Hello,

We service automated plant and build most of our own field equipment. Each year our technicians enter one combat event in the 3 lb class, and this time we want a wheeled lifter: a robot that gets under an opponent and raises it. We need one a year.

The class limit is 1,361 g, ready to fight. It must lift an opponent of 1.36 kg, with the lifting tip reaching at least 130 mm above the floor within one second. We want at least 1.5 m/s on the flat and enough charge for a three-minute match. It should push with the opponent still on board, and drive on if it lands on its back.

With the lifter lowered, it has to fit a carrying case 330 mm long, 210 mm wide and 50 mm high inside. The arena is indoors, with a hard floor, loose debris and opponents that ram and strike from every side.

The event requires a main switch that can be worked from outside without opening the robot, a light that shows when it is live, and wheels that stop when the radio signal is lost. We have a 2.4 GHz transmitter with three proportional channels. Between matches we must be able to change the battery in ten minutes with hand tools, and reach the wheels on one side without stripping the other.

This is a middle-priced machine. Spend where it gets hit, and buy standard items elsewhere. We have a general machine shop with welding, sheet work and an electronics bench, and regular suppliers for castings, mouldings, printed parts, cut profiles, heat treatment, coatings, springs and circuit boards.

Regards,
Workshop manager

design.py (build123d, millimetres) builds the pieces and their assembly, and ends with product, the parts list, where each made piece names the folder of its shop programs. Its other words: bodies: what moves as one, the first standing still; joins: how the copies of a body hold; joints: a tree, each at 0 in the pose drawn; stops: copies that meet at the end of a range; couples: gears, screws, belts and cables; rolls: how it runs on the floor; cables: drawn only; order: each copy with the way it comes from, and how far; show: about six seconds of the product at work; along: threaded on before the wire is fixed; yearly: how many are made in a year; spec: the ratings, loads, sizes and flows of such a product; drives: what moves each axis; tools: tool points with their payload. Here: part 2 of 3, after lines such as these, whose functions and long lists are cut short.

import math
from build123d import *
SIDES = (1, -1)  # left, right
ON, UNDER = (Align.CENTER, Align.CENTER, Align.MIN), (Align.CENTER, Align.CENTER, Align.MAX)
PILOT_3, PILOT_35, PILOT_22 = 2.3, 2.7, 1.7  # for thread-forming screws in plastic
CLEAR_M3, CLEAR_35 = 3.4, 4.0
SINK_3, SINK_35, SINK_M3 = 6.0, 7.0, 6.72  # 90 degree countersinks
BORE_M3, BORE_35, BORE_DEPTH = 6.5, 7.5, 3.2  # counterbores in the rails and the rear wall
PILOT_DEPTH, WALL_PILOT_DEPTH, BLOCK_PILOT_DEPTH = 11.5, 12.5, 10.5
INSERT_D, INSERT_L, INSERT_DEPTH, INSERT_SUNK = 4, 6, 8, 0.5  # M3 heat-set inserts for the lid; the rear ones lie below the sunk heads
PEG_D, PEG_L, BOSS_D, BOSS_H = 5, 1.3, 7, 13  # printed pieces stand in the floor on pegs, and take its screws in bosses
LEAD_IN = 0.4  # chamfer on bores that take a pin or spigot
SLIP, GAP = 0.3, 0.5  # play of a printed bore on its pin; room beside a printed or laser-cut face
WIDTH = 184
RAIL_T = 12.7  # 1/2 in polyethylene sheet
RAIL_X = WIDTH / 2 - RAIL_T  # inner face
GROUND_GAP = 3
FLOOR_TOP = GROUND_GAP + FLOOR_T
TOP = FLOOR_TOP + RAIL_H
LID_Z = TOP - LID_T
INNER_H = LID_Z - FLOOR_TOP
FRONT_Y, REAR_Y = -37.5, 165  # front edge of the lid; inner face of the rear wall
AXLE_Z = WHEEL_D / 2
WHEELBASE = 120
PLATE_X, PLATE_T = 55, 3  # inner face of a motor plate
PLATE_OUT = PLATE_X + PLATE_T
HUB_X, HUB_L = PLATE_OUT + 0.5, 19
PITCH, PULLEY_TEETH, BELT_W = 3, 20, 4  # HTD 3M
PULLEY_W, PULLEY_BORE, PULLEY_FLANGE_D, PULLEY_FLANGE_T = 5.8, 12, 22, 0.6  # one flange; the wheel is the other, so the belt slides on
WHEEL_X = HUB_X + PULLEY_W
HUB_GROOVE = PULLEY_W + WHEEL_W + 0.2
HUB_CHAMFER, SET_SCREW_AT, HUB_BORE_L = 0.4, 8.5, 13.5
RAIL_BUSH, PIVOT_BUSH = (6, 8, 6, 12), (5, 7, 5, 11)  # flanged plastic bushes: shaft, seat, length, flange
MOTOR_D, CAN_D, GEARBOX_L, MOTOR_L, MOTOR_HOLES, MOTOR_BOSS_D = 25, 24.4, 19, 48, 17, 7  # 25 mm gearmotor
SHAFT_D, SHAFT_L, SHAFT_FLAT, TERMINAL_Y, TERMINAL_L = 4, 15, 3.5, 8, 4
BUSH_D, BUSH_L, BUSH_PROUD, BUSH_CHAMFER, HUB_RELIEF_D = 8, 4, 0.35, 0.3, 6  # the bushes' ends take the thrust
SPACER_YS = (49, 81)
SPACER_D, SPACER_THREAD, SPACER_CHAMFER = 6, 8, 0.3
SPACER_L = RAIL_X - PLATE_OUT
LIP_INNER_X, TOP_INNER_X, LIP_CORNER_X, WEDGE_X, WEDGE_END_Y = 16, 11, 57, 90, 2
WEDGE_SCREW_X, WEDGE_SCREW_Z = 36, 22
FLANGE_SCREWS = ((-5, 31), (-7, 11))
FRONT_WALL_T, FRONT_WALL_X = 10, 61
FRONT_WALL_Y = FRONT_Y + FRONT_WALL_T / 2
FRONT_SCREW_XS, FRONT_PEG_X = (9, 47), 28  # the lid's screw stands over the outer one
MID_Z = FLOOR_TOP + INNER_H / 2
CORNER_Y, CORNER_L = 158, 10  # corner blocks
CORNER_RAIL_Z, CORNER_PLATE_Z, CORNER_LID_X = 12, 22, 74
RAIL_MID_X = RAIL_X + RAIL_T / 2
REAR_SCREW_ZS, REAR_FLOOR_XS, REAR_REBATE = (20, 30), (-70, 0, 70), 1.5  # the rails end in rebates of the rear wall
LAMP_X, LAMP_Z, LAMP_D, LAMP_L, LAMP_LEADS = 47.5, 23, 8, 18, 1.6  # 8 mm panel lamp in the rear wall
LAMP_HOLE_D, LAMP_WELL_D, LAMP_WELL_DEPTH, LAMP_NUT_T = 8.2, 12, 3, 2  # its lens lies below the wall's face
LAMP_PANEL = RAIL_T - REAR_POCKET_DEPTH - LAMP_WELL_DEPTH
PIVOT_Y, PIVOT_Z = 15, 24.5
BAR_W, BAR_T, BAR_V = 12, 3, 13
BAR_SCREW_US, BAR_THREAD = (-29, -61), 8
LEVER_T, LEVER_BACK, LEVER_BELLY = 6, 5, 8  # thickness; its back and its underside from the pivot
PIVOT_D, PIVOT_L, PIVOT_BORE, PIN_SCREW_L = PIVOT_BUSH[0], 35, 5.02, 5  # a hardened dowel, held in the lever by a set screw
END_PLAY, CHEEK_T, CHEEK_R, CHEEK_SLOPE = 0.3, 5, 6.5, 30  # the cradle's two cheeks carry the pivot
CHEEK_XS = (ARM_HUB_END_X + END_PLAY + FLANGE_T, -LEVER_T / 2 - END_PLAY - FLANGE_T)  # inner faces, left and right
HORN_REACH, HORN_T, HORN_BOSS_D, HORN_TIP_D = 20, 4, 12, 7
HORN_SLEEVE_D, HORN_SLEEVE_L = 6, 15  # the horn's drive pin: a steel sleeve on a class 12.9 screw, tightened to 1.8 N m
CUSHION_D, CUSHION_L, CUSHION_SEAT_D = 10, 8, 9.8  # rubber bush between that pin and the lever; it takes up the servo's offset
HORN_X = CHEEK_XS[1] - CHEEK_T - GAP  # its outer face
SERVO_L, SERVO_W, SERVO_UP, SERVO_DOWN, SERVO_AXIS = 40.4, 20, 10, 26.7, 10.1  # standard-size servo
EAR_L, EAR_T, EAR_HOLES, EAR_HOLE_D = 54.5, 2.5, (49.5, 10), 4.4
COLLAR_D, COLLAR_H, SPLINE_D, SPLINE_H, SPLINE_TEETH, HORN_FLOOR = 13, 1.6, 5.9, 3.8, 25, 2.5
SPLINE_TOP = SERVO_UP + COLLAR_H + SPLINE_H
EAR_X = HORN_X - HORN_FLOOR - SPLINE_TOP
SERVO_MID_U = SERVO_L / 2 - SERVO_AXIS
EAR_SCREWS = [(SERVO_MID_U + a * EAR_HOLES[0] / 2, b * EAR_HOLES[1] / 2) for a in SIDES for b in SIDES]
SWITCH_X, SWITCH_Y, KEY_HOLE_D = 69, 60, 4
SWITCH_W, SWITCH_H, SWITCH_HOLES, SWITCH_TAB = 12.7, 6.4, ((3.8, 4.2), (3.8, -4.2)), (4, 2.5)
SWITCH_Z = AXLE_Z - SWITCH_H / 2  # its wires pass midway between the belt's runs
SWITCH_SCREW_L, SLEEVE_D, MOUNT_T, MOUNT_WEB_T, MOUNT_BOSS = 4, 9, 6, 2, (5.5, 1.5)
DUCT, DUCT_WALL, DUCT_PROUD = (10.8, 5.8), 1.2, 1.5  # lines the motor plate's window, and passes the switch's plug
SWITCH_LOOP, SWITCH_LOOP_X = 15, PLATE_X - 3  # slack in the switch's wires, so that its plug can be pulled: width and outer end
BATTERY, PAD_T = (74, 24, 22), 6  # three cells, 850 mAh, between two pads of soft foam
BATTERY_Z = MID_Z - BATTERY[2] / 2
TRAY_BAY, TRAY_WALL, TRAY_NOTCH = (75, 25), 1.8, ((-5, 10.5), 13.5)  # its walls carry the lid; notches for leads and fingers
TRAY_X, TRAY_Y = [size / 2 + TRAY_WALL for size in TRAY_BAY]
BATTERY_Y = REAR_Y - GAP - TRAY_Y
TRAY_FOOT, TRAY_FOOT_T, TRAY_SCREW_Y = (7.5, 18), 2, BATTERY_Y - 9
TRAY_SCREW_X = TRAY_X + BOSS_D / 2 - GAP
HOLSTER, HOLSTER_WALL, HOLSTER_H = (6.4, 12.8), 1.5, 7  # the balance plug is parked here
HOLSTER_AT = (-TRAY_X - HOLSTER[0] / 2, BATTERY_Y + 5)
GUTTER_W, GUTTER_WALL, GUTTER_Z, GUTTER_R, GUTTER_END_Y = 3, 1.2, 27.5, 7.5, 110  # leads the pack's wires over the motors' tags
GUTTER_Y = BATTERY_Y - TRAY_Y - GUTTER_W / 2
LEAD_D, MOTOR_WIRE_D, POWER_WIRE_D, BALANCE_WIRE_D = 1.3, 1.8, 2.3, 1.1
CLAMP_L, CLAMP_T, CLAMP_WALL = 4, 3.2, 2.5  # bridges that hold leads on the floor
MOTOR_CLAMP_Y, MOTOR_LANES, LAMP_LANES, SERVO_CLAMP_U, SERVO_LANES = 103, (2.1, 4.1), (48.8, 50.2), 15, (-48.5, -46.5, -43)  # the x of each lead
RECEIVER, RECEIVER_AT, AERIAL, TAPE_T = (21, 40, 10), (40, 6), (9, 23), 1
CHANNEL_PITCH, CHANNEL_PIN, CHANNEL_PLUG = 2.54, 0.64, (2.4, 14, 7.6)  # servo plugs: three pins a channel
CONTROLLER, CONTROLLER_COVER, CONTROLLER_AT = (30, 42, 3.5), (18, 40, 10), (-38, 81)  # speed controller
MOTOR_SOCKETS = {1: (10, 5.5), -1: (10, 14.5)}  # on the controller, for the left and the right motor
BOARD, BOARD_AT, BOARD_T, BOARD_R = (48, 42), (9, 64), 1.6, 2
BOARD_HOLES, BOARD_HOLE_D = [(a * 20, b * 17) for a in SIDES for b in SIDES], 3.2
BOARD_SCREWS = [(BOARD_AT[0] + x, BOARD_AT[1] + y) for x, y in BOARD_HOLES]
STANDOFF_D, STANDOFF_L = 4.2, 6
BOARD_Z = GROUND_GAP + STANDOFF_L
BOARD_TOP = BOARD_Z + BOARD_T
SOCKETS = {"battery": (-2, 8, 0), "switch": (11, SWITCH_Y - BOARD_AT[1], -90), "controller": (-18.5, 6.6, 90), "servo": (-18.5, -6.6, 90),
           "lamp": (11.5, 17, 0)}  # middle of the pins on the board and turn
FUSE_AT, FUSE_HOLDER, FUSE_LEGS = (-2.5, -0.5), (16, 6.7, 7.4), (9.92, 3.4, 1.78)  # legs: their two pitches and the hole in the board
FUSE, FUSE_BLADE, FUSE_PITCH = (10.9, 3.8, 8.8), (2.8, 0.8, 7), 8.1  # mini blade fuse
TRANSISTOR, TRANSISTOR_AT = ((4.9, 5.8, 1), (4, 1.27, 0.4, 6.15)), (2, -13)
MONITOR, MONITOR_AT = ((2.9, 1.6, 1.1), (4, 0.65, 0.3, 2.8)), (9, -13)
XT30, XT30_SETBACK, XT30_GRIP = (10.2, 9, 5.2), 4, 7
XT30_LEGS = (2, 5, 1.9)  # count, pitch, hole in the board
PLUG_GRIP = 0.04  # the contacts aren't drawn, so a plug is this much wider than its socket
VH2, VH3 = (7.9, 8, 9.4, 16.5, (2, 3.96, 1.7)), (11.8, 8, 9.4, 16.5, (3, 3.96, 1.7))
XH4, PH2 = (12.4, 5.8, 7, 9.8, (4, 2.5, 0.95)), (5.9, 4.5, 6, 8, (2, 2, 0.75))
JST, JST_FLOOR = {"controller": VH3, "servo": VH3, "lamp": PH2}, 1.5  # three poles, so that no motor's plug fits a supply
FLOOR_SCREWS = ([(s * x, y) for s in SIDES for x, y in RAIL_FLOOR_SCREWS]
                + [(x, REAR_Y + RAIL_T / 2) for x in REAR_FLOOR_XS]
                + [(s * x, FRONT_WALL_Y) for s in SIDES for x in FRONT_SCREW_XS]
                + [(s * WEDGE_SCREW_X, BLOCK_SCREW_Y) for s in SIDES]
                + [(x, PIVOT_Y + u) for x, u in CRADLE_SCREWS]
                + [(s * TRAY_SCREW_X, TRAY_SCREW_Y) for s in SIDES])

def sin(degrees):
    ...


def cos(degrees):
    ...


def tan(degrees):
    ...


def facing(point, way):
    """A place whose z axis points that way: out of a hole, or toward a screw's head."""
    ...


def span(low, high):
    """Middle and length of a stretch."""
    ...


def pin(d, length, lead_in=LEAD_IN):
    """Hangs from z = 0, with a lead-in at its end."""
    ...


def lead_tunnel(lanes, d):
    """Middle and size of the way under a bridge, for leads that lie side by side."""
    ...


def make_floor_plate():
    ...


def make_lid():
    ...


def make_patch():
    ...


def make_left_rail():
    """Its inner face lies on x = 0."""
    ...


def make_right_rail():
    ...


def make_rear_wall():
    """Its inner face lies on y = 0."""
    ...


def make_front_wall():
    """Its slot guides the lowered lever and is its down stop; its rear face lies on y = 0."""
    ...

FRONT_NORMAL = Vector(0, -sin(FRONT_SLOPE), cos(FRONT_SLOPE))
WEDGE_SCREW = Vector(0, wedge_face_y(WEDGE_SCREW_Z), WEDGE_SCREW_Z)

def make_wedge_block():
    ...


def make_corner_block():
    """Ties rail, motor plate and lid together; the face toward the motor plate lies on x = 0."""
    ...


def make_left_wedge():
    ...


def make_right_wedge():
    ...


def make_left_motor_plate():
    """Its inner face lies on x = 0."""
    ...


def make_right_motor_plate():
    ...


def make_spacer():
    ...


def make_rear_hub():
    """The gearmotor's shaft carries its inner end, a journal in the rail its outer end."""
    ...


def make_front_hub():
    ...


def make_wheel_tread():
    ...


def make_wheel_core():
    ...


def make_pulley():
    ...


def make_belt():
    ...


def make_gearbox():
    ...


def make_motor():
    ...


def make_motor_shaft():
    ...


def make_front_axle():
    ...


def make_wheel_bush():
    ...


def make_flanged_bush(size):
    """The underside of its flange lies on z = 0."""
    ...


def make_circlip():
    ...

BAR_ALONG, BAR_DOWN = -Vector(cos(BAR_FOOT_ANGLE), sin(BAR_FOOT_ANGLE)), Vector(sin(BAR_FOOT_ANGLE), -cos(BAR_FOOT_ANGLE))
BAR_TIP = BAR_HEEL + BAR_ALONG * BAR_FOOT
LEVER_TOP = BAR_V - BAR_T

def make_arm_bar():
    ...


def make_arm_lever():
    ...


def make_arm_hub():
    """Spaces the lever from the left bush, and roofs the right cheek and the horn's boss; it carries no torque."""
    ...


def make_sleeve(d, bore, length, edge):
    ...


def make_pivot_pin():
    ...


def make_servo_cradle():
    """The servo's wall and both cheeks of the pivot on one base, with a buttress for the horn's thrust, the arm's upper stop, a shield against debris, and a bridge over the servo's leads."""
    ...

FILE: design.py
def make_servo_case():
    """The ears' underside lies on z = 0, the output on the z axis, the longer end at +x."""
    with BuildPart() as case:
        with Locations((SERVO_MID_U, 0, -SERVO_DOWN)):
            Box(SERVO_L, SERVO_W, SERVO_UP + SERVO_DOWN, align=ON)
        fillet(case.edges().filter_by(Axis.Z), 1)
        with BuildSketch(Plane.XY.offset(5), Plane.XY.offset(-17.5)):  # seams between the case's three shells
            with Locations((SERVO_MID_U, 0)):
                Rectangle(SERVO_L + 1, SERVO_W + 1)
                Rectangle(SERVO_L - 0.5, SERVO_W - 0.5, mode=Mode.SUBTRACT)
        extrude(amount=0.25, mode=Mode.SUBTRACT)
        with BuildSketch():
            with Locations((SERVO_MID_U, 0)):
                RectangleRounded(EAR_L, SERVO_W, 1.6)
            with Locations(*EAR_SCREWS):
                Circle(EAR_HOLE_D / 2, mode=Mode.SUBTRACT)
        extrude(amount=EAR_T)
        with BuildSketch(Plane.XY.offset(SERVO_UP)):
            Circle(COLLAR_D / 2)
            with Locations((8, 0)):
                Circle(5)
        extrude(amount=COLLAR_H)
        with Locations((0, 0, SERVO_UP + COLLAR_H)):
            Hole(SPLINE_D / 2 + 0.05, 6)
    return case.part


def spline_outline(more=0):
    with BuildSketch() as outline:
        Polygon(*[((SPLINE_D / 2 + more - 0.3 * (k % 2)) * cos(180 * k / SPLINE_TEETH), (SPLINE_D / 2 + more - 0.3 * (k % 2)) * sin(180 * k / SPLINE_TEETH)) for k in range(2 * SPLINE_TEETH)], align=None)
    return outline.sketch


def make_servo_output():
    teeth = Plane.XY.offset(SPLINE_TOP) * spline_outline()
    with BuildPart() as output:
        extrude(teeth, amount=-SPLINE_H)
        with Locations((0, 0, SPLINE_TOP - SPLINE_H)):
            Cylinder(SPLINE_D / 2, 6, align=UNDER)
        with Locations((0, 0, SPLINE_TOP)):
            Hole(3 / 2, 4.8)
    return output.part


def make_servo_horn():
    """Its outer face lies on z = 0, its arm toward -x."""
    boss, tip = HORN_BOSS_D / 2, HORN_TIP_D / 2
    socket = Plane.XY.offset(-HORN_FLOOR) * spline_outline(0.01)
    with BuildPart() as horn:
        with BuildSketch():
            with Locations((-HORN_REACH, 0)):
                Circle(tip)
            Polygon((0, boss - 1), (-HORN_REACH, tip), (-HORN_REACH, -tip), (0, 1 - boss), align=None)
        extrude(amount=-HORN_T)
        Cylinder(boss, HORN_FLOOR + SPLINE_H - 0.5, align=UNDER)
        extrude(socket, amount=-SPLINE_H, mode=Mode.SUBTRACT)
        CounterSinkHole(CLEAR_M3 / 2, SINK_M3 / 2, counter_sink_angle=90)
        with Locations((-HORN_REACH, 0)):
            Hole(3 / 2)
    return horn.part


# ---------------------------------------------------------------- Electrics


def make_switch_mount():
    """Hangs on the two left spacers; its duct leads the switch's wires through the motor plate and between the belt's runs. The plate's outer face lies on x = 0."""
    y, length = span(*SPACER_YS)
    switch_x = SWITCH_X - PLATE_OUT
    shelf_x, duct_x, duct_end = switch_x - 4.5, -PLATE_T - DUCT_PROUD, switch_x - SWITCH_W / 2 - SLIP
    screws = [(switch_x + dx, SWITCH_Y + dy) for dx, dy in SWITCH_HOLES]
    with BuildPart() as mount:
        with BuildSketch(Plane.YZ.offset(SLIP)):
            with Locations(*[(y, AXLE_Z) for y in SPACER_YS]):
                Circle(SLEEVE_D / 2)
        extrude(amount=SPACER_L - 2 * SLIP)
        with Locations((shelf_x, y, SWITCH_Z)):
            Box(SPACER_L - SLIP - shelf_x, length + SPACER_D, MOUNT_T, align=(Align.MIN, Align.CENTER, Align.MAX))
        with Locations((SLIP, SWITCH_Y, SWITCH_Z)):  # web from the shelf to the duct
            Box(shelf_x, DUCT[0] + 4 * DUCT_WALL, MOUNT_WEB_T, align=(Align.MIN, Align.CENTER, Align.MAX))
        with Locations(*[(*screw, SWITCH_Z - MOUNT_T) for screw in screws]):
            Cylinder(MOUNT_BOSS[0] / 2, MOUNT_BOSS[1], align=UNDER)
        with BuildSketch(Plane.YZ.offset(duct_x)):
            with Locations((SWITCH_Y, SWITCH_Z + SWITCH_H / 2)):
                RectangleRounded(DUCT[0] + 2 * DUCT_WALL, DUCT[1] + 2 * DUCT_WALL, 0.6 + DUCT_WALL)
                RectangleRounded(*DUCT, 0.6, mode=Mode.SUBTRACT)
        extrude(amount=duct_end - duct_x)
        with Locations((duct_end, SWITCH_Y, SWITCH_Z)):  # room for the switch to slide in
            Box(SPACER_L, SWITCH_W + 2 * SLIP, 2 * SWITCH_H, align=(Align.MIN, Align.CENTER, Align.MIN), mode=Mode.SUBTRACT)
        with Locations(*[facing((SLIP, y, AXLE_Z), (-1, 0, 0)) for y in SPACER_YS]):
            CounterSinkHole((SPACER_D + SLIP) / 2, (SPACER_D + SLIP) / 2 + LEAD_IN, counter_sink_angle=90)
        with Locations(*[(*screw, SWITCH_Z) for screw in screws]):
            Hole(PILOT_22 / 2)
    return mount.part


def make_switch_body():
    with BuildPart() as body:
        Box(SWITCH_W, SWITCH_W, SWITCH_H, align=ON)
        fillet(body.edges().filter_by(Axis.Z), 1)
        with Locations(*[(-SWITCH_W / 2, s * SWITCH_TAB[1], SWITCH_H / 2) for s in SIDES]):
            Box(2 * SWITCH_TAB[0], 2.5, 0.8)  # solder tabs
        with Locations(*SWITCH_HOLES):
            Hole(1.2)
        with Locations((0, 0, SWITCH_H)):
            Hole(5 / 2, SWITCH_SCREW_L)  # M5, down to the contacts
    return body.part


def make_switch_screw():
    with BuildPart() as screw:
        with Locations((0, 0, SWITCH_H)):
            Cylinder(5 / 2, SWITCH_SCREW_L, align=UNDER)
        with BuildSketch(Plane.XY.offset(SWITCH_H)):
            RegularPolygon(1.25, 6, major_radius=False)
        extrude(amount=-2, mode=Mode.SUBTRACT)
    return screw.part


def make_battery_tray():
    """Four walls from floor to lid round the pack. A gutter takes its leads to the front, on a web that parts the motors' tags; bridges hold the motors' and the lamp's wires."""
    clamp_y, gutter_y, end_y, gutter_z = MOTOR_CLAMP_Y - BATTERY_Y, GUTTER_Y - BATTERY_Y, GUTTER_END_Y - BATTERY_Y, GUTTER_Z - FLOOR_TOP
    screws, holster = [(s * TRAY_SCREW_X, TRAY_SCREW_Y - BATTERY_Y) for s in SIDES], (HOLSTER_AT[0], HOLSTER_AT[1] - BATTERY_Y)
    (motor_x, motor_tunnel), (lamp_x, lamp_tunnel) = lead_tunnel(MOTOR_LANES, MOTOR_WIRE_D), lead_tunnel(LAMP_LANES, LEAD_D)
    peg, (notch_y, notch_w) = pin(PEG_D, PEG_L), span(*TRAY_NOTCH[0])
    with BuildPart() as tray:
        Box(2 * TRAY_X, 2 * TRAY_Y, INNER_H, align=ON)
        with Locations((0, TRAY_FOOT[1] / 2 - TRAY_Y)):
            Box(2 * (TRAY_X + TRAY_FOOT[0]), TRAY_FOOT[1], TRAY_FOOT_T, align=ON)
        with Locations(*screws):
            Cylinder(BOSS_D / 2, BOSS_H, align=ON)
        with Locations(holster):
            Box(*[size + 2 * HOLSTER_WALL for size in HOLSTER], HOLSTER_H, align=ON)
        with BuildLine(Plane.XY.offset(gutter_z)) as way:
            FilletPolyline((-TRAY_X, gutter_y), (0, gutter_y), (0, end_y), radius=GUTTER_R)
        with BuildSketch(Plane.YZ.offset(-TRAY_X)):
            with Locations((gutter_y, INNER_H)):
                Rectangle(GUTTER_W + 2 * GUTTER_WALL, INNER_H - gutter_z, align=(Align.CENTER, Align.MAX))
                Rectangle(GUTTER_W, INNER_H - gutter_z - GUTTER_WALL, align=(Align.CENTER, Align.MAX), mode=Mode.SUBTRACT)
        sweep(path=way.line)
        with BuildSketch(Plane.YZ):
            Polygon((clamp_y, 0), (-TRAY_Y, 0), (-TRAY_Y, gutter_z + GUTTER_WALL), (end_y, gutter_z + GUTTER_WALL), (end_y, 2 * CLAMP_T), (clamp_y, CLAMP_T), align=None)
        extrude(amount=TRAY_WALL / 2, both=True)
        with Locations((0, clamp_y)):
            Box(2 * (motor_x + CLAMP_WALL) + motor_tunnel[0], CLAMP_L, CLAMP_T, align=ON)
        with Locations((lamp_x, screws[0][1])):
            Box(lamp_tunnel[0] + 2 * CLAMP_WALL, CLAMP_L, CLAMP_T, align=ON)
            Box(*lamp_tunnel, align=ON, mode=Mode.SUBTRACT)
        with Locations(*[(s * motor_x, clamp_y) for s in SIDES]):
            Box(*motor_tunnel, align=ON, mode=Mode.SUBTRACT)
        Box(*TRAY_BAY, INNER_H, align=ON, mode=Mode.SUBTRACT)
        with Locations((0, notch_y, TRAY_NOTCH[1])):
            Box(2 * TRAY_X, notch_w, INNER_H, align=ON, mode=Mode.SUBTRACT)
        with Locations((*holster, TRAY_FOOT_T)):
            Box(*HOLSTER, HOLSTER_H, align=ON, mode=Mode.SUBTRACT)
        with Locations(*[(x, 0) for x, y in screws]):
            add(peg)
        with Locations(*[facing((x, y, 0), (0, 0, -1)) for x, y in screws]):
            CounterSinkHole(PILOT_3 / 2, PILOT_3 / 2 + LEAD_IN, PILOT_DEPTH, 90)
    return tray.part


def make_pad(length, width, thickness):
    with BuildPart() as pad:
        with BuildSketch():
            RectangleRounded(length, width, 2)
        extrude(amount=thickness)
    return pad.part


def make_battery_pad():
    return make_pad(BATTERY[0] - 2, BATTERY[1] - 2, PAD_T)


def make_receiver_pad():
    return make_pad(RECEIVER[0] - 2, RECEIVER[1] - 4, TAPE_T)


def make_controller_pad():
    return make_pad(CONTROLLER[0] - 2, CONTROLLER[1] - 4, TAPE_T)


def make_battery():
    with BuildPart() as pack:
        Box(*BATTERY, align=ON)
        fillet(pack.edges(), 2)
    return pack.part


RECEIVER_BAY = (7.8, 6, 7.8)  # the unused channels' pins are left out
CHANNEL_Y = RECEIVER[1] / 2 - RECEIVER_BAY[1]


def make_receiver():
    with BuildPart() as receiver:
        Box(*RECEIVER, align=ON)
        fillet(receiver.edges().filter_by(Axis.Z), 1.5)
        with Locations((0, (RECEIVER[1] - RECEIVER_BAY[1]) / 2, RECEIVER[2] / 2)):
            Box(*RECEIVER_BAY, mode=Mode.SUBTRACT)
        with BuildSketch(Plane.XZ.offset(-CHANNEL_Y)):
            with Locations((0, RECEIVER[2] / 2)):
                with GridLocations(CHANNEL_PITCH, CHANNEL_PITCH, 3, 3):
                    Rectangle(CHANNEL_PIN, CHANNEL_PIN)
        extrude(amount=-RECEIVER_BAY[1])
        with BuildLine(Plane.YZ) as aerial:  # a quarter wave, led up the plastic front wall
            FilletPolyline((-RECEIVER[1] / 2, RECEIVER[2] / 2), (-RECEIVER[1] / 2 - AERIAL[0], RECEIVER[2] / 2), (-RECEIVER[1] / 2 - AERIAL[0], RECEIVER[2] / 2 + AERIAL[1]), radius=4)
        with BuildSketch(Plane(aerial.line @ 0, z_dir=aerial.line % 0)):
            Circle(0.55)
        sweep(path=aerial.line)
    return receiver.part


def make_channel_plug():
    with BuildPart() as plug:
        Box(*CHANNEL_PLUG, align=(Align.CENTER, Align.MIN, Align.CENTER))
        with BuildSketch(Plane.XZ):
            with GridLocations(0, CHANNEL_PITCH, 1, 3):
                Rectangle(CHANNEL_PIN - PLUG_GRIP, CHANNEL_PIN - PLUG_GRIP)
        extrude(amount=-RECEIVER_BAY[1] - GAP, mode=Mode.SUBTRACT)
    return plug.part


def make_speed_controller():
    """A coated board with a cover over its transistors and a socket for each motor."""
    socket = make_jst_socket(VH2)
    with BuildPart() as controller:
        Box(*CONTROLLER, align=ON)
        with Locations((1 + (CONTROLLER_COVER[0] - CONTROLLER[0]) / 2, 0)):
            Box(*CONTROLLER_COVER, align=ON)
        fillet(controller.edges().filter_by(Axis.Z), 1)
        with Locations(*[Location((x, y, CONTROLLER[2]), (0, 0, 90)) for x, y in MOTOR_SOCKETS.values()]):
            add(socket)
    return controller.part


def make_fuse_holder():
    with BuildPart() as holder:
        Box(*FUSE_HOLDER, align=ON)
        with GridLocations(*FUSE_LEGS[:2], 2, 2):
            Box(1.4, 0.4, BOARD_T + 1.2, align=UNDER)
        with Locations(*[(s * FUSE_PITCH / 2, 0, FUSE_HOLDER[2]) for s in SIDES]):
            Box(FUSE_BLADE[0], FUSE_BLADE[1] - PLUG_GRIP, FUSE_BLADE[2], align=UNDER, mode=Mode.SUBTRACT)
    return holder.part


def make_fuse():
    with BuildPart() as fuse:
        Box(*FUSE, align=ON)
        chamfer(fuse.edges().group_by(Axis.Z)[-1], 0.4)
        with GridLocations(FUSE_PITCH, 0, 2, 1):
            Box(*FUSE_BLADE, align=UNDER)
    return fuse.part


def make_chip(body, legs):
    """A surface-mounted part with a row of legs on two sides."""
    count, pitch, width, reach = legs
    with BuildPart() as chip:
        Box(*body, align=ON)
        with GridLocations(pitch, 0, count, 1):
            Box(width, reach, 0.25, align=ON)
    return chip.part


def make_control_board():
    with BuildPart() as board:
        with BuildSketch():
            RectangleRounded(*BOARD, BOARD_R)
            with Locations(FUSE_AT):
                with GridLocations(*FUSE_LEGS[:2], 2, 2):
                    Circle(FUSE_LEGS[2] / 2, mode=Mode.SUBTRACT)
            with Locations(*BOARD_HOLES):
                Circle(BOARD_HOLE_D / 2, mode=Mode.SUBTRACT)
            for name, (x, y, turn) in SOCKETS.items():
                count, pitch, d = JST[name][-1] if name in JST else XT30_LEGS
                with Locations(Location((x, y), turn)):
                    with GridLocations(pitch, 0, count, 1):
                        Circle(d / 2, mode=Mode.SUBTRACT)
        extrude(amount=BOARD_T)
    return board.part


def xt30_nose(grip=0):
    """The keyed part of an XT30 plug that enters the socket, in the socket's coordinates."""
    with BuildPart() as nose:
        with Locations((0, XT30_SETBACK + XT30[1], XT30[2] / 2)):
            Box(XT30[0] - 1.4 + grip, 6, XT30[2] - 1.4, align=(Align.CENTER, Align.MAX, Align.CENTER))
        chamfer(nose.edges().filter_by(Axis.Y).group_by(Axis.X)[0], 1.2)
    return nose.part


def make_xt30_socket():
    """Lies on the board with its mouth toward +y; its two legs enter the board on y = 0."""
    nose = xt30_nose()
    with BuildPart() as socket:
        with Locations((0, XT30_SETBACK + XT30[1] / 2)):
            Box(*XT30, align=ON)
        with GridLocations(XT30_LEGS[1], 0, XT30_LEGS[0], 1):
            Cylinder(0.8, 2 * BOARD_T + 2)
            with Locations((0, XT30_SETBACK / 2 - 0.4, XT30[2] / 2)):
                Box(1.6, XT30_SETBACK + 0.8, 1.6)
        add(nose, mode=Mode.SUBTRACT)
    return socket.part


def make_xt30_plug():
    nose = xt30_nose(PLUG_GRIP)
    with BuildPart() as plug:
        with Locations((0, XT30_SETBACK + XT30[1] + XT30_GRIP / 2, 0.1)):
            Box(XT30[0], XT30_GRIP, XT30[2] - 0.2, align=ON)
        chamfer(plug.edges().filter_by(Axis.Y).group_by(Axis.X)[0], 1.2)
        add(nose)
    return plug.part


def jst_body(size, grip=0):
    """The part of an upright plug that stands in its socket, with the rib that keys it."""
    width, depth, height = size[:3]
    with BuildPart() as body:
        with Locations((0, 0, JST_FLOOR)):
            Box(width - 1.4 + grip, depth - 1.4, height - JST_FLOOR, align=ON)
            with Locations((0, -depth / 2 + 0.7)):
                Box(1.2, 1.4, height - JST_FLOOR, align=ON)
    return body.part


def make_jst_socket(size):
    body, (count, pitch, hole) = jst_body(size), size[-1]
    with BuildPart() as socket:
        Box(*size[:3], align=ON)
        with GridLocations(pitch, 0, count, 1):
            Box(0.65 * hole, 0.65 * hole, BOARD_T + 1.5, align=UNDER)
        add(body, mode=Mode.SUBTRACT)
    return socket.part


def make_jst_plug(size):
    body = jst_body(size, PLUG_GRIP)
    with BuildPart() as plug:
        with Locations((0, 0, size[2])):
            Box(size[0] - 0.2, size[1] - 1, size[3] - size[2], align=ON)
        add(body)
    return plug.part


def make_lamp():
    """The underside of its bezel lies on z = 0."""
    with BuildPart() as lamp:
        Cylinder(10 / 2, 1.5, align=ON)
        chamfer(lamp.edges().group_by(Axis.Z)[-1], 0.5)
        Cylinder(LAMP_D / 2, LAMP_L, align=UNDER)
        chamfer(lamp.edges().group_by(Axis.Z)[0], 0.4)
        with Locations((0, 0, -2)):
            Cylinder(5 / 2, 4, align=ON, mode=Mode.SUBTRACT)
    return lamp.part


def make_lamp_lens():
    with BuildPart() as lens:
        with Locations((0, 0, -2)):
            Cylinder(5 / 2, 4.5, align=ON)
        fillet(lens.edges().group_by(Axis.Z)[-1], 0.95)
    return lens.part


def make_lamp_nut():
    with BuildPart() as nut:
        with BuildSketch(Plane.XY.offset(-LAMP_PANEL)):
            RegularPolygon(10 / 2, 6, major_radius=False)
            Circle(LAMP_D / 2, mode=Mode.SUBTRACT)
        extrude(amount=-LAMP_NUT_T)
    return nut.part


# ---------------------------------------------------------------- Standard fasteners


def make_screw(outline, key, key_depth, cross=False):
    """A screw turned from its half outline, with a hexagon socket or a cross recess."""
    top = max(z for r, z in outline)
    with BuildPart() as screw:
        with BuildSketch(Plane.XZ):
            Polygon(*outline, align=None)
        revolve(axis=Axis.Z)
        with BuildSketch(Plane.XY.offset(top)):
            if cross:
                Rectangle(key, key / 4)
                Rectangle(key / 4, key)
            else:
                RegularPolygon(key / 2, 6, major_radius=False)
        extrude(amount=-key_depth, mode=Mode.SUBTRACT)
    return screw.part


def machine_shank(d, length):
    return [(0, -length), (0.38 * d, -length), (d / 2, 0.12 * d - length)]


def make_cap_screw(length):
    return make_screw([*machine_shank(3, length), (1.5, 0), (2.75, 0), (2.75, 2.7), (2.5, 3), (0, 3)], 2.5, 1.6)


def make_button_screw(length):
    return make_screw([*machine_shank(3, length), (1.5, 0), (2.85, 0), (2.85, 0.25), (2.6, 0.66), (2, 1.25), (1.2, 1.65), (0, 1.65)], 2, 1)


def make_countersunk_screw(d, length, head):
    return make_screw([*machine_shank(d, length), (d / 2, (d - head) / 2), (head / 2, 0), (0, 0)], 0.5 * d + 0.5, 0.45 * d)


def make_set_screw(length):
    return make_screw([*machine_shank(3, length), (1.5, 0), (0, 0)], 1.5, 1.5)


def make_pan_screw(d, length):
    head, high = 0.945 * d, 0.83 * d
    return make_screw([(0, -length), (0.1 * d, -length), (d / 2, 0.8 * d - length), (d / 2, 0), (head, 0), (head, 0.58 * high), (0.68 * head, high), (0, high)], d, 0.5 * d, True)


def make_flat_screw(d, length):
    return make_screw([(0, -length), (0.04 * d, -length), (d / 2, 1.2 * d - length), (d / 2, -d / 2), (d, 0), (0, 0)], d, 0.35 * d, True)


def make_lock_nut():
    with BuildPart() as nut:
        with BuildSketch():
            RegularPolygon(5.5 / 2, 6, major_radius=False)
        extrude(amount=2.4)
        Cylinder(2.6, 4, align=ON)
        chamfer(nut.edges().group_by(Axis.Z)[-1], 0.4)
        Hole(3 / 2)
    return nut.part


def make_insert():
    with BuildPart() as insert:
        Cylinder(INSERT_D / 2, INSERT_L, align=UNDER)
        Hole(3 / 2)
    return insert.part


def make_standoff():
    with BuildPart() as standoff:
        Cylinder(STANDOFF_D / 2, STANDOFF_L, align=ON)
        Hole(3 / 2)
    return standoff.part


# ---------------------------------------------------------------- Assembly

WHEELS = [(s, y) for y in (WHEELBASE, 0) for s in SIDES]  # left rear, right rear, left front, right front
PIVOT = Location((0, PIVOT_Y, PIVOT_Z))
LAMP_Y = REAR_Y + RAIL_T - LAMP_WELL_DEPTH


def on_axle(side, x, y):
    """A place on a wheel's axis, with z pointing outward and x to the rear."""
    return Plane((side * x, y, AXLE_Z), (0, 1, 0), (side, 0, 0)).location


def on_pivot(x):
    return Plane((x, PIVOT_Y, PIVOT_Z), (0, 1, 0), (1, 0, 0)).location


def on_board(x, y, turn=0):
    return Location((BOARD_AT[0] + x, BOARD_AT[1] + y, BOARD_TOP), (0, 0, turn))


def on_controller(x, y):
    return Location((CONTROLLER_AT[0] + x, CONTROLLER_AT[1] + y, FLOOR_TOP + TAPE_T + CONTROLLER[2]), (0, 0, 90))


BALANCE_PLACE = Location((*HOLSTER_AT, FLOOR_TOP + TRAY_FOOT_T - JST_FLOOR), (0, 0, 90))

if __name__ == "__main__":
    wedge_block, corner_block, spacer, insert, battery_pad = make_wedge_block(), make_corner_block(), make_spacer(), make_insert(), make_battery_pad()
    gearbox, motor, motor_shaft, rear_hub, front_hub = make_gearbox(), make_motor(), make_motor_shaft(), make_rear_hub(), make_front_hub()
    tread, core, pulley, belt, circlip = make_wheel_tread(), make_wheel_core(), make_pulley(), make_belt(), make_circlip()
    front_axle, wheel_bush, lock_nut, set_screw, standoff = make_front_axle(), make_wheel_bush(), make_lock_nut(), make_set_screw(4), make_standoff()
    rail_bush, pivot_bush, channel_plug = make_flanged_bush(RAIL_BUSH), make_flanged_bush(PIVOT_BUSH), make_channel_plug()
    xt30_socket, xt30_plug, motor_plug, supply_socket, supply_plug = make_xt30_socket(), make_xt30_plug(), make_jst_plug(VH2), make_jst_socket(VH3), make_jst_plug(VH3)
    flat_3x12, flat_35x12 = make_flat_screw(3, 12), make_flat_screw(3.5, 12)
    pan_22x13, pan_35x9, pan_35x13, pan_35x19 = make_pan_screw(2.2, 13), make_pan_screw(3.5, 9.5), make_pan_screw(3.5, 13), make_pan_screw(3.5, 19)
    cap_m3x16, button_m3x6, button_m3x8 = make_cap_screw(16), make_button_screw(6), make_button_screw(8)
    sunk_m3x8, sunk_m3x10 = make_countersunk_screw(3, 8, SINK_M3), make_countersunk_screw(3, 10, SINK_M3)
    receiver_place = Location((*RECEIVER_AT, FLOOR_TOP + TAPE_T))
    switch_place = Location((SWITCH_X, SWITCH_Y, SWITCH_Z))
    lamp_place = Plane((LAMP_X, LAMP_Y, LAMP_Z), (1, 0, 0), (0, 1, 0)).location
    horn_tip = Location((-HORN_REACH, 0, 0))

    assembly = Compound(children=[
        Location((0, 0, GROUND_GAP)) * make_floor_plate(),  # Floor plate-1
        Location((0, 0, LID_Z)) * make_lid(),  # Lid-1
        Location((0, 0, TOP)) * make_patch(),  # Patch-1
        Location((RAIL_X, 0, 0)) * make_left_rail(),  # Left rail-1
        Location((-RAIL_X, 0, 0)) * make_right_rail(),  # Right rail-1
        Location((0, REAR_Y, 0)) * make_rear_wall(),  # Rear wall-1
        Location((0, FRONT_Y + FRONT_WALL_T, 0)) * make_front_wall(),  # Front wall-1
        *[Location((s * WEDGE_SCREW_X, 0, 0)) * wedge_block for s in SIDES],  # Wedge block
        *[Location((s * PLATE_OUT, CORNER_Y, 0), (0, 0, 90 - 90 * s)) * corner_block for s in SIDES],  # Corner block
        *[Location((s * x, y, z)) * insert for x, y, z in ((FRONT_SCREW_XS[1], FRONT_WALL_Y, LID_Z), (CORNER_LID_X, CORNER_Y, LID_Z - INSERT_SUNK)) for s in SIDES],  # Lid insert
        Location() * make_left_wedge(),  # Left wedge-1
        Location() * make_right_wedge(),  # Right wedge-1
        Location((PLATE_X, 0, 0)) * make_left_motor_plate(),  # Left motor plate-1
        Location((-PLATE_X, 0, 0)) * make_right_motor_plate(),  # Right motor plate-1
        *[on_axle(s, PLATE_OUT, y) * spacer for s in SIDES for y in SPACER_YS],  # Spacer
        *[on_axle(s, PLATE_X, WHEELBASE) * gearbox for s in SIDES],  # Drive gearbox
        *[on_axle(s, PLATE_X, WHEELBASE) * motor for s in SIDES],  # Drive motor
        *[on_axle(s, PLATE_X, WHEELBASE) * motor_shaft for s in SIDES],  # Drive shaft
        *[on_axle(s, HUB_X, WHEELBASE) * rear_hub for s in SIDES],  # Rear hub
        *[facing((s * RAIL_X, WHEELBASE, AXLE_Z), (-s, 0, 0)) * rail_bush for s in SIDES],  # Rail bush
        *[on_axle(s, HUB_X, 0) * front_hub for s in SIDES],  # Front hub
        *[on_axle(s, HUB_X, y) * pulley for s, y in WHEELS],  # Pulley
        *[on_axle(s, WHEEL_X, y) * core for s, y in WHEELS],  # Wheel core
        *[on_axle(s, WHEEL_X, y) * tread for s, y in WHEELS],  # Wheel tread
        *[on_axle(s, HUB_X + HUB_GROOVE + 0.05, y) * circlip for s, y in WHEELS],  # Circlip
        *[on_axle(s, HUB_X + (PULLEY_W - BELT_W) / 2, 0) * belt for s in SIDES],  # Belt
        *[on_axle(s, PLATE_OUT, 0) * front_axle for s in SIDES],  # Front axle
        *[on_axle(s, x, 0) * wheel_bush for s in SIDES for x in (HUB_X - BUSH_PROUD, HUB_X + HUB_L + BUSH_PROUD - BUSH_L)],  # Wheel bush
        *[facing((s * PLATE_X, 0, AXLE_Z), (-s, 0, 0)) * lock_nut for s in SIDES],  # Axle nut
        *[facing((s * (HUB_X + SET_SCREW_AT), WHEELBASE + SHAFT_FLAT - SHAFT_D / 2 + 4, AXLE_Z), (0, 1, 0)) * set_screw for s in SIDES],  # Set screw
        PIVOT * make_servo_cradle(),  # Servo cradle-1
        *[PIVOT * facing((x, 0, 0), (-s, 0, 0)) * pivot_bush for s, x in zip(SIDES, CHEEK_XS)],  # Pivot bush
        on_pivot(EAR_X) * make_servo_case(),  # Servo case-1
        on_pivot(EAR_X) * make_servo_output(),  # Servo output-1
        on_pivot(HORN_X) * make_servo_horn(),  # Servo horn-1
        on_pivot(CHEEK_XS[1] - CHEEK_T) * make_pivot_pin(),  # Pivot pin-1
        PIVOT * make_arm_hub(),  # Arm hub-1
        on_pivot(HORN_X) * horn_tip * make_sleeve(HORN_SLEEVE_D, 3.2, HORN_SLEEVE_L, 0.2),  # Horn sleeve-1
        on_pivot(-CUSHION_L / 2) * horn_tip * make_sleeve(CUSHION_D, HORN_SLEEVE_D - 0.1, CUSHION_L, 0.4),  # Cushion-1
        PIVOT * make_arm_lever(),  # Arm lever-1
        PIVOT * make_arm_bar(),  # Arm bar-1
        Location((PLATE_OUT, 0, 0)) * make_switch_mount(),  # Switch mount-1
        switch_place * make_switch_body(),  # Main switch-1
        switch_place * make_switch_screw(),  # Main switch contact-1
        Location((0, BATTERY_Y, FLOOR_TOP)) * make_battery_tray(),  # Battery tray-1
        *[Location((0, BATTERY_Y, z)) * battery_pad for z in (FLOOR_TOP, LID_Z - PAD_T)],  # Battery pad
        Location((0, BATTERY_Y, BATTERY_Z)) * make_battery(),  # Battery-1
        BALANCE_PLACE * make_jst_plug(XH4),  # Balance plug-1
        Location((*RECEIVER_AT, FLOOR_TOP)) * make_receiver_pad(),  # Receiver pad-1
        receiver_place * make_receiver(),  # Receiver-1
        *[receiver_place * Location((k * CHANNEL_PITCH, CHANNEL_Y, RECEIVER[2] / 2)) * channel_plug for k in (1, 0, -1)],  # Channel plug
        Location((*CONTROLLER_AT, FLOOR_TOP)) * make_controller_pad(),  # Controller pad-1
        Location((*CONTROLLER_AT, FLOOR_TOP + TAPE_T)) * make_speed_controller(),  # Speed controller-1
        *[on_controller(*MOTOR_SOCKETS[s]) * motor_plug for s in SIDES],  # Motor plug
        Location((*BOARD_AT, BOARD_Z)) * make_control_board(),  # Control board-1
        *[Location((x, y, GROUND_GAP)) * standoff for x, y in BOARD_SCREWS],  # Standoff
        *[on_board(*SOCKETS[name]) * xt30_socket for name in ("battery", "switch")],  # Power socket
        *[on_board(*SOCKETS[name]) * xt30_plug for name in ("battery", "switch")],  # Power plug
        *[on_board(*SOCKETS[name]) * supply_socket for name in ("controller", "servo")],  # Supply socket
        *[on_board(*SOCKETS[name]) * supply_plug for name in ("controller", "servo")],  # Supply plug
        on_board(*SOCKETS["lamp"]) * make_jst_socket(PH2),  # Light socket-1
        on_board(*SOCKETS["lamp"]) * make_jst_plug(PH2),  # Light plug-1
        on_board(*TRANSISTOR_AT) * make_chip(*TRANSISTOR),  # Power transistor-1
        on_board(*MONITOR_AT) * make_chip(*MONITOR),  # Voltage monitor-1
        on_board(*FUSE_AT) * make_fuse_holder(),  # Fuse holder-1
        on_board(*FUSE_AT) * Location((0, 0, FUSE_HOLDER[2])) * make_fuse(),  # Fuse-1
        lamp_place * make_lamp(),  # Power lamp-1
        lamp_place * make_lamp_lens(),  # Lamp lens-1
        lamp_place * make_lamp_nut(),  # Lamp nut-1

        *[facing((x, y, GROUND_GAP), (0, 0, -1)) * flat_3x12 for x, y in FLOOR_SCREWS],  # Floor screw
        *[Location((s * FRONT_SCREW_XS[1], FRONT_WALL_Y, TOP)) * button_m3x8 for s in SIDES],  # Front lid screw
        *[Location((s * CORNER_LID_X, CORNER_Y, TOP)) * sunk_m3x8 for s in SIDES],  # Rear lid screw
        *[facing(WEDGE_SCREW + Vector(s * WEDGE_SCREW_X, 0, 0), FRONT_NORMAL) * flat_35x12 for s in SIDES],  # Wedge screw
        *[facing((s * WEDGE_X, y, z), (s, 0, 0)) * pan_35x9 for s in SIDES for y, z in FLANGE_SCREWS],  # Flange screw
        *[facing((s * WEDGE_SCREW_X, FRONT_Y + FRONT_WALL_T, MID_Z), (0, 1, 0)) * pan_35x19 for s in SIDES],  # Block screw
        *[facing((s * (WIDTH / 2 - BORE_DEPTH), CORNER_Y, CORNER_RAIL_Z), (s, 0, 0)) * pan_35x19 for s in SIDES],  # Corner screw
        *[facing((s * RAIL_MID_X, REAR_Y + RAIL_T - BORE_DEPTH, z), (0, 1, 0)) * pan_35x19 for s in SIDES for z in REAR_SCREW_ZS],  # Wall screw
        *[facing((s * PLATE_X, CORNER_Y, CORNER_PLATE_Z), (-s, 0, 0)) * pan_35x13 for s in SIDES],  # Plate screw
        *[on_axle(s, WIDTH / 2 - BORE_DEPTH, y) * cap_m3x16 for s in SIDES for y in SPACER_YS],  # Rail screw
        *[facing((s * PLATE_X, y, AXLE_Z), (-s, 0, 0)) * button_m3x8 for s in SIDES for y in SPACER_YS],  # Spacer screw
        *[on_axle(s, PLATE_OUT, WHEELBASE + k * MOTOR_HOLES / 2) * sunk_m3x8 for s in SIDES for k in SIDES],  # Motor screw
        *[PIVOT * facing((EAR_X, u, v), (-1, 0, 0)) * pan_35x9 for u, v in EAR_SCREWS],  # Servo screw
        on_pivot(HORN_X) * make_countersunk_screw(3, 6, SINK_M3),  # Horn screw-1
        on_pivot(HORN_X + HORN_SLEEVE_L) * horn_tip * make_cap_screw(20),  # Lever screw-1
        PIVOT * facing((0, 0, -PIVOT_D / 2 - PIN_SCREW_L), (0, 0, -1)) * make_set_screw(PIN_SCREW_L),  # Pin screw-1
        *[PIVOT * Location((0, u, BAR_V)) * sunk_m3x10 for u in BAR_SCREW_US],  # Bar screw
        *[on_board(x, y) * button_m3x6 for x, y in BOARD_HOLES],  # Board screw
        *[switch_place * Location((x, y, SWITCH_H)) * pan_22x13 for x, y in SWITCH_HOLES],  # Switch screw
    ])


# ---------------------------------------------------------------- Product

UP, DOWN, FORE, AFT, LEFT, RIGHT = [0, 0, 1], [0, 0, -1], [0, -1, 0], [0, 1, 0], [1, 0, 0], [-1, 0, 0]
GEARMOTOR = "DC gear motor 25 mm, brushed, 12 V, 11.3:1 spur gears, 860 rpm, 0.12 N m at 1.7 A, stall 0.36 N m at 5 A, shaft 4 x 15 with a flat"
SERVO = "hobby servo, brushless, 40.4 x 20 case, steel gears, 270 deg, 11.1 V with its own supply lead, 1.9 N m continuous, stall 5.7 N m at 5.5 A"
ESC = ("dual speed controller for brushed motors, 2 x 7 A, 6 to 16 V, 5 V 1 A output, radio inputs with mixing and signal-loss stop, "
       "settable current limit with stall cut-back, lithium low-voltage protection")
BUSH_PLASTIC = "filled pa6 with solid lubricant"
LAMP = "LED panel lamp, red, 12 V 15 mA, M8 x 0.75 barrel"
WHEEL = "robot wheel 41.3 x 10.2, 12.7 hexagon bore, 40 Shore A tread"
SWITCH = "screw-operated power switch 40 A, 12.7 x 12.7 x 6.4, 2.5 mm key"
WHITE, BLACK, WEDGE_STEEL = "#e4ebf2 plastic", "black plastic", "#4a4c4e blackened steel"
BLACK_ALUMINIUM, DULL_ALUMINIUM = "#222326 anodised aluminium", "#a3a49a matt anodised aluminium"


def made(folder, material, finish, **more):
    return {"folder": folder, "material": material, "finish": finish, **more}


def bought(name, material, finish, grams, **more):
    return {"bought": name, "material": material, "finish": finish, "grams": grams, **more}


def thread(d, start, end, male=False):
    return {"male": male, "d": d, "pitch": {3: 0.5, 5: 0.8, 8: 0.75}[d], "from": list(start), "to": list(end)}


def copies(piece, *numbers):
    return [f"{piece}-{n}" for n in numbers]


def put(names, way=None, travel=60, **more):
    return {"put": [names] if isinstance(names, str) else names, **({"from": list(way), "travel": travel} if way else {}), **more}


def wheel_copies(n):
    own = copies("Drive shaft", n) + copies("Rear hub", n) + copies("Set screw", n) if n < 3 else copies("Front hub", n - 2) + copies("Wheel bush", 2 * n - 5, 2 * n - 4)
    return own + [f"{piece}-{n}" for piece in ("Pulley", "Wheel core", "Wheel tread", "Circlip")]


def drive_side(n, name):
    """Steps that build one side's drive on its motor plate."""
    out, inward = (LEFT, RIGHT) if n == 1 else (RIGHT, LEFT)
    pair = (2 * n - 1, 2 * n)
    switch = [{"group": "switch", "steps": [put("Switch mount-1"), put(["Main switch-1", "Main switch contact-1"], out), put(copies("Switch screw", 1, 2), UP)]}, put("@switch", out)]
    return {"group": f"{name} drive", "steps": [
        put(f"{name.capitalize()} motor plate-1"),
        put([f"Drive gearbox-{n}", f"Drive motor-{n}", f"Drive shaft-{n}"], inward), put(copies("Motor screw", *pair), out),
        put(copies("Spacer", *pair), out), put(copies("Spacer screw", *pair), inward),
        {"group": f"{name} rear hub", "steps": [put(f"Rear hub-{n}"), put(f"Pulley-{n}", inward)]}, put(f"@{name} rear hub", out), put(f"Set screw-{n}", AFT),
        put(f"Corner block-{n}", out), put(f"Plate screw-{n}", inward), put(f"Lid insert-{n + 2}", UP),
        {"group": f"{name} front hub", "steps": [put(f"Front hub-{n}"), put(f"Pulley-{n + 2}", inward), put(f"Wheel bush-{pair[0]}", inward), put(f"Wheel bush-{pair[1]}", out)]},
        put(f"@{name} front hub", out), put(f"Front axle-{n}", out), put(f"Axle nut-{n}", inward), put(f"Belt-{n}", out),
        *(switch if n == 1 else []),
        *[step for k in (n, n + 2) for step in (put([f"Wheel core-{k}", f"Wheel tread-{k}"], out), put(f"Circlip-{k}", out))]]}


def rail_side(n, name):
    """Steps that slide a rail onto its side's two axles and screw it fast."""
    out, inward = (LEFT, RIGHT) if n == 1 else (RIGHT, LEFT)
    return [{"group": f"{name} rail", "steps": [put(f"{name.capitalize()} rail-1"), put(f"Rail bush-{n}", inward)]}, put(f"@{name} rail", out),
            put(copies("Rail screw", 2 * n - 1, 2 * n) + [f"Corner screw-{n}"], out)]


def cable(d, colour, *corners):
    """Runs straight from corner to corner, and takes each at a radius of just over three diameters."""
    corners = [Vector(corner) for corner in corners]
    ways = [(b - a).normalized() for a, b in zip(corners, corners[1:])]
    points = [(corners[0], ways[0])]
    for corner, before, after in zip(corners[1:], ways, ways[1:]):
        setback = 3.2 * d * tan(before.get_angle(after) / 2)
        points += [(corner - before * setback, before), (corner + after * setback, after)]
    return {"d": d, "finish": f"{colour} rubber", "through": [["chassis", list(point), list(way)] for point, way in [*points, (corners[-1], ways[-1])]]}


def plug_top(place, size, pitches):
    """Where a wire leaves a JST plug, so many pitches from its middle."""
    return tuple((place * Location((pitches * size[-1][1], 0, size[3]))).position)


def xt30_back(socket, k):
    return tuple((on_board(*SOCKETS[socket]) * Location((k * XT30_LEGS[1] / 2, XT30_SETBACK + XT30[1] + XT30_GRIP, XT30[2] / 2))).position)


def battery_lead(k):
    """Round from the pack's end into the gutter, the upper (k = 1) over the lower, and down to the plug well ahead of the motors."""
    (x, y, z), level, start = xt30_back("battery", k), GUTTER_Z + GUTTER_WALL + 2.6 + 1.3 * k, 26 + 1.3 * k
    return (-BATTERY[0] / 2, BATTERY_Y, start), (-49, BATTERY_Y, start), (-49, GUTTER_Y, level), (0, GUTTER_Y, level), (0, 101 - 1.3 * k, level), (x, 101 - 1.3 * k, z), (x, y, z)


def balance_wire(k):
    x, y, z = plug_top(BALANCE_PLACE, XH4, k)
    return (-BATTERY[0] / 2, y, 20), (x, y, 20), (x, y, z)


def switch_wire(k):
    """From the plug once round a rising loop, forward (k = 1) or rearward, and through the duct to its tab."""
    x, y, z = xt30_back("switch", k)
    inner, aside, rise = SWITCH_LOOP_X - SWITCH_LOOP, y - k * SWITCH_LOOP, (AXLE_Z - z) / 3
    loop = (SWITCH_LOOP_X, y, z), (SWITCH_LOOP_X, aside, z + rise), (inner, aside, z + 2 * rise), (inner, y, AXLE_Z)
    return (x, y, z), *loop, (SWITCH_X - SWITCH_W / 2 - SWITCH_TAB[0], y, AXLE_Z)


def motor_wire(s, k):
    """From the rear (k = 1) or front (k = -1) tag down to the floor, under the tray's bridge, across, and over into the plug."""
    tag_x, tag_y, lane = s * MOTOR_LANES[1], WHEELBASE + k * TERMINAL_Y, s * MOTOR_LANES[k < 0]
    across, (x, y, z) = 91.5 - lane, plug_top(on_controller(*MOTOR_SOCKETS[s]), VH2, s * k / 2)
    return (tag_x, tag_y, AXLE_Z - 0.5), (lane, tag_y, WIRE_Z), (lane, across, WIRE_Z), (x + 12, across, WIRE_Z), (x + 12, y, z + 6), (x, y, z + 6), (x, y, z)


def controller_supply(k):
    x, y, z = plug_top(on_board(*SOCKETS["controller"]), VH3, k)
    start = on_controller(MOTOR_SOCKETS[1][0], 0).position
    return (start.X, y, start.Z), (start.X, y, z + 6), (x, y, z + 6), (x, y, z)


def from_servo(lane, z):
    """Out of the case's front end, and back along the floor under the cradle's bridge."""
    return (lane, PIVOT_Y - SERVO_AXIS, PIVOT_Z), (lane, -2, PIVOT_Z), (lane, -2, z)


def servo_supply(k):
    (x, y, z), lane, rise = plug_top(on_board(*SOCKETS["servo"]), VH3, k), SERVO_LANES[1 - k], 56 + 2.2 * k
    return *from_servo(lane, WIRE_Z), (lane, rise, WIRE_Z), (lane, rise, z + 6), (x, y, z + 6), (x, y, z)


def to_receiver(channel, x, z):
    """Through the cradle's arch and behind its shield to a channel's plug."""
    plug_x, plug_y, plug_z = RECEIVER_AT[0] + (2 - channel) * CHANNEL_PITCH, RECEIVER_AT[1] + CHANNEL_Y + CHANNEL_PLUG[1], FLOOR_TOP + TAPE_T + RECEIVER[2] / 2
    lane = plug_y + 8.8 - 1.4 * channel
    return (x, lane, z), (plug_x, lane, plug_z), (plug_x, plug_y, plug_z)


def lamp_wire(k):
    (x, y, z), lane, end_x = plug_top(on_board(*SOCKETS["lamp"]), PH2, k / 2), LAMP_LANES[k > 0], LAMP_X + k * LAMP_LEADS
    over = z + 6 - k
    return (x, y, z), (x, y, over), (lane, 97 - k, over), (lane, 97 - k, LEAD_Z), (lane, 150, LEAD_Z), (end_x, 150, LAMP_Z), (end_x, LAMP_Y - LAMP_L, LAMP_Z)


LEAD_Z, WIRE_Z = FLOOR_TOP + LEAD_D / 2, FLOOR_TOP + MOTOR_WIRE_D / 2
LIFT_POINT, PAYLOAD_KG = [0, *tuple(Vector(PIVOT_Y, PIVOT_Z) + BAR_TIP - BAR_ALONG * 10)[:2]], 1.36  # one opponent, just behind the tip
WHEEL_NAMES = ("left rear wheel", "right rear wheel", "left front wheel", "right front wheel")
PLUGS = [("Power", 1), ("Power", 2), ("Supply", 1), ("Supply", 2), ("Light", 1)]

product = {
    "name": "3 lb lifter combat robot",
    "yearly": 1,
    "pieces": {
        "Floor plate": made("floor_plate", "aluminium 6061-T6", BLACK_ALUMINIUM),
        "Lid": made("lid", "aluminium 6061-T6", DULL_ALUMINIUM),
        "Patch": made("patch", "rubber", "black rubber"),
        "Left rail": made("left_rail", "HDPE", WHITE),
        "Right rail": made("right_rail", "HDPE", WHITE),
        "Rear wall": made("rear_wall", "HDPE", WHITE),
        "Front wall": made("front_wall", "PA12", BLACK),
        "Wedge block": made("wedge_block", "HDPE", BLACK),
        "Corner block": made("corner_block", "PA12", BLACK),
        "Left wedge": made("left_wedge", "wear steel 450 HB", WEDGE_STEEL),
        "Right wedge": made("right_wedge", "wear steel 450 HB", WEDGE_STEEL),
        "Left motor plate": made("left_motor_plate", "aluminium 6061-T6", BLACK_ALUMINIUM),
        "Right motor plate": made("right_motor_plate", "aluminium 6061-T6", BLACK_ALUMINIUM),
        "Spacer": made("spacer", "aluminium 6061-T6", "aluminium", threads=[thread(3, (0, 0, 0), (0, 0, SPACER_THREAD)), thread(3, (0, 0, SPACER_L), (0, 0, SPACER_L - SPACER_THREAD))]),
        "Rear hub": made("rear_hub", "aluminium 6061-T6", "aluminium"),
        "Front hub": made("front_hub", "aluminium 6061-T6", "aluminium"),
        "Servo cradle": made("servo_cradle", "PA12", BLACK),
        "Arm hub": made("arm_hub", "PA12", "#a6d62c plastic"),
        "Arm lever": made("arm_lever", "aluminium 7075-T6", "#8d9194 aluminium",
                          threads=[*[thread(3, (0, u, LEVER_TOP), (0, u, LEVER_TOP - BAR_THREAD)) for u in BAR_SCREW_US], thread(3, (0, 0, -LEVER_BELLY), (0, 0, -PIVOT_D / 2))]),
        "Arm bar": made("arm_bar", "spring steel", "polished steel"),
        "Switch mount": made("switch_mount", "PA12", BLACK),
        "Battery tray": made("battery_tray", "PA12", BLACK),
        "Battery pad": made("battery_pad", "foam", "dark grey foam"),
        "Receiver pad": made("receiver_pad", "foam", "dark grey foam"),
        "Controller pad": made("controller_pad", "foam", "dark grey foam"),
        "Control board": made("control_board", "FR4", "green plastic"),
        "Drive gearbox": bought(GEARMOTOR, "steel", "steel", 33, threads=[thread(3, (s * MOTOR_HOLES / 2, 0, 0), (s * MOTOR_HOLES / 2, 0, -6)) for s in SIDES]),
        "Drive motor": bought(GEARMOTOR, "zinc steel", "zinc steel", 47),
        "Drive shaft": bought(GEARMOTOR, "steel C45", "steel", 2),
        "Pulley": bought("timing pulley HTD 3M, 20 teeth, 4 mm belt, one flange, bore 12 H7", "aluminium 6061", BLACK_ALUMINIUM, 2.2),
        "Belt": bought("timing belt round-tooth 3 mm, 4 wide, endless, 300 long, 100 teeth", "rubber", "black rubber", 2.6, flexible=True),
        "Wheel core": bought(WHEEL, "PP", BLACK, 5),
        "Wheel tread": bought(WHEEL, "TPE", "#f07412 rubber", 5.5),
        "Circlip": bought("shaft circlip DIN 471 12 x 1, groove 11.5 x 1.1", "spring steel", "blackened spring steel", 0.5, flexible=True),
        "Front axle": bought("shoulder screw 4 x 20, M3, 12.9", "alloy steel 12.9", "blackened steel", 3.1, threads=[thread(3, (0, 0, -1.5), (0, 0, -7), male=True)]),
        "Wheel bush": bought("sintered bronze bush 4 x 8 x 4", "sintered bronze SINT-A50, oil-soaked", "bronze, brass-coloured", 1.0),
        "Rail bush": bought("flanged plain bush 6 x 8 x 6, flange 12, plastic", BUSH_PLASTIC, "dark grey plastic", 0.29),
        "Pivot bush": bought("flanged plain bush 5 x 7 x 5, flange 11, plastic", BUSH_PLASTIC, "dark grey plastic", 0.22),
        "Pivot pin": bought("hardened dowel pin 5 m6 x 35, steel, ISO 8734", "hardened steel", "steel", 5.4),
        "Servo case": bought(SERVO, "aluminium 6061", BLACK_ALUMINIUM, 78.8),
        "Servo output": bought(SERVO, "hardened steel", "steel", 1.2, threads=[thread(3, (0, 0, SPLINE_TOP), (0, 0, SPLINE_TOP - 4.8))]),
        "Servo horn": bought("servo horn, aluminium, 25 teeth, one arm with an M3 hole at 20", "aluminium 7075", BLACK_ALUMINIUM, 2.7, threads=[thread(3, (-HORN_REACH, 0, 0), (-HORN_REACH, 0, -HORN_T))]),
        "Horn sleeve": bought("steel round spacer M3 x 15, plain, outside 6", "free-cutting steel 11SMnPb30", "zinc steel", 2.4),
        "Cushion": bought("coupling bush 6 x 10 x 8, rubber, 80 Shore A", "rubber NBR", "black rubber", 0.5),
        "Main switch": bought(SWITCH, "PA6", BLACK, 1.6, threads=[thread(5, (0, 0, SWITCH_H), (0, 0, SWITCH_H - SWITCH_SCREW_L))]),
        "Main switch contact": bought(SWITCH, "steel", "blackened steel", 0.6, threads=[thread(5, (0, 0, SWITCH_H), (0, 0, SWITCH_H - SWITCH_SCREW_L), male=True)]),
        "Battery": bought("lithium polymer battery pack, 3 cells, 11.1 V, 850 mAh, 75 C, 74 x 24 x 22, with balance lead", "lithium polymer cells in shrink sleeve", "#2b4c9b plastic", 75),
        "Receiver": bought("radio receiver 2.4 GHz, 6 channels, 5 V 50 mA, with failsafe", "ABS", "dark grey plastic", 8),
        "Channel plug": bought("servo lead plug, 3 poles, 2.54 mm", "PA6", BLACK, 0.3),
        "Speed controller": bought(ESC, "FR4", "#1d3f8f plastic", 15),
        "Fuse holder": bought("board holder for a mini blade fuse, 20 A", "PA6", BLACK, 1.2),
        "Fuse": bought("mini blade fuse 15 A, 32 V", "PA6", "blue plastic", 0.4),
        "Power transistor": bought("N-channel power transistor, 40 V, 100 A, 2 milliohm, 5 x 6 surface-mount case", "FR4", BLACK, 0.1),
        "Voltage monitor": bought("undervoltage monitor, latching, adjustable threshold and delay, 8-pin SOT-23 case", "FR4", BLACK, 0.02),
        "Power socket": bought("XT30PW board socket, 2 poles, 15 A", "PA6", "yellow plastic", 1.2),
        "Power plug": bought("XT30U plug, 2 poles, 15 A", "PA6", "yellow plastic", 1.0),
        "Motor plug": bought("JST VH plug, 2 poles, 10 A", "PA6", "white plastic", 0.7),
        "Supply socket": bought("JST VH board socket, 3 poles, 10 A", "PA6", "white plastic", 0.9),
        "Supply plug": bought("JST VH plug, 3 poles, 10 A", "PA6", "white plastic", 1.0),
        "Light socket": bought("JST PH board socket, 2 poles, 2 A", "PA6", "white plastic", 0.2),
        "Light plug": bought("JST PH plug, 2 poles, 2 A", "PA6", "white plastic", 0.2),
        "Balance plug": bought("JST XH plug, 4 poles, 3 A", "PA6", "white plastic", 0.4),
        "Power lamp": bought(LAMP, "brass, nickel-plated", "nickel", 4.1, threads=[thread(LAMP_D, (0, 0, 0), (0, 0, 2 - LAMP_L), male=True)]),
        "Lamp lens": bought(LAMP, "pc", "red plastic", 0.06),
        "Lamp nut": bought("hexagon panel nut M8 x 0.75, 10 across flats, 2 thick", "brass, nickel-plated", "nickel", 0.6, threads=[thread(LAMP_D, (0, 0, -LAMP_PANEL), (0, 0, -LAMP_PANEL - LAMP_NUT_T))]),
        # Machine screws and set screws go in with medium threadlocker, for which there is no join
        "Standoff": {"bought": "STANDOFF M3x6"},
        "Lid insert": {"bought": "INSERT M3x6"},
        "Axle nut": {"bought": "ISO10511 M3"},
        "Set screw": {"bought": "ISO4026 M3x4"},
        "Pin screw": {"bought": "ISO4026 M3x5"},
        "Floor screw": {"bought": "WOOD 3x12"},
        "Rear lid screw": {"bought": "ISO10642 M3x8", "finish": "#a3a49a zinc steel"},
        "Front lid screw": {"bought": "ISO7380 M3x8", "finish": "#b4b8b8 zinc steel"},
        "Wedge screw": {"bought": "WOOD 3.5x12", "finish": WEDGE_STEEL},
        "Flange screw": {"bought": "TAPPING 3.5x9.5", "finish": "#b4b8b8 zinc steel"},
        "Block screw": {"bought": "TAPPING 3.5x19"},
        "Corner screw": {"bought": "TAPPING 3.5x19", "finish": "blackened steel"},
        "Wall screw": {"bought": "TAPPING 3.5x19", "finish": "blackened steel"},
        "Plate screw": {"bought": "TAPPING 3.5x13"},
        "Servo screw": {"bought": "TAPPING 3.5x9.5", "finish": "blackened steel"},
        "Switch screw": {"bought": "TAPPING 2.2x13"},
        "Rail screw": {"bought": "ISO4762 M3x16", "finish": "blackened steel"},
        "Lever screw": {"bought": "ISO4762 M3x20", "finish": "blackened steel"},
        "Spacer screw": {"bought": "ISO7380 M3x8"},
        "Horn screw": {"bought": "ISO10642 M3x6"},
        "Board screw": {"bought": "ISO7380 M3x6"},
        "Motor screw": {"bought": "ISO10642 M3x8"},
        "Bar screw": {"bought": "ISO10642 M3x10", "finish": "zinc steel"},
    },
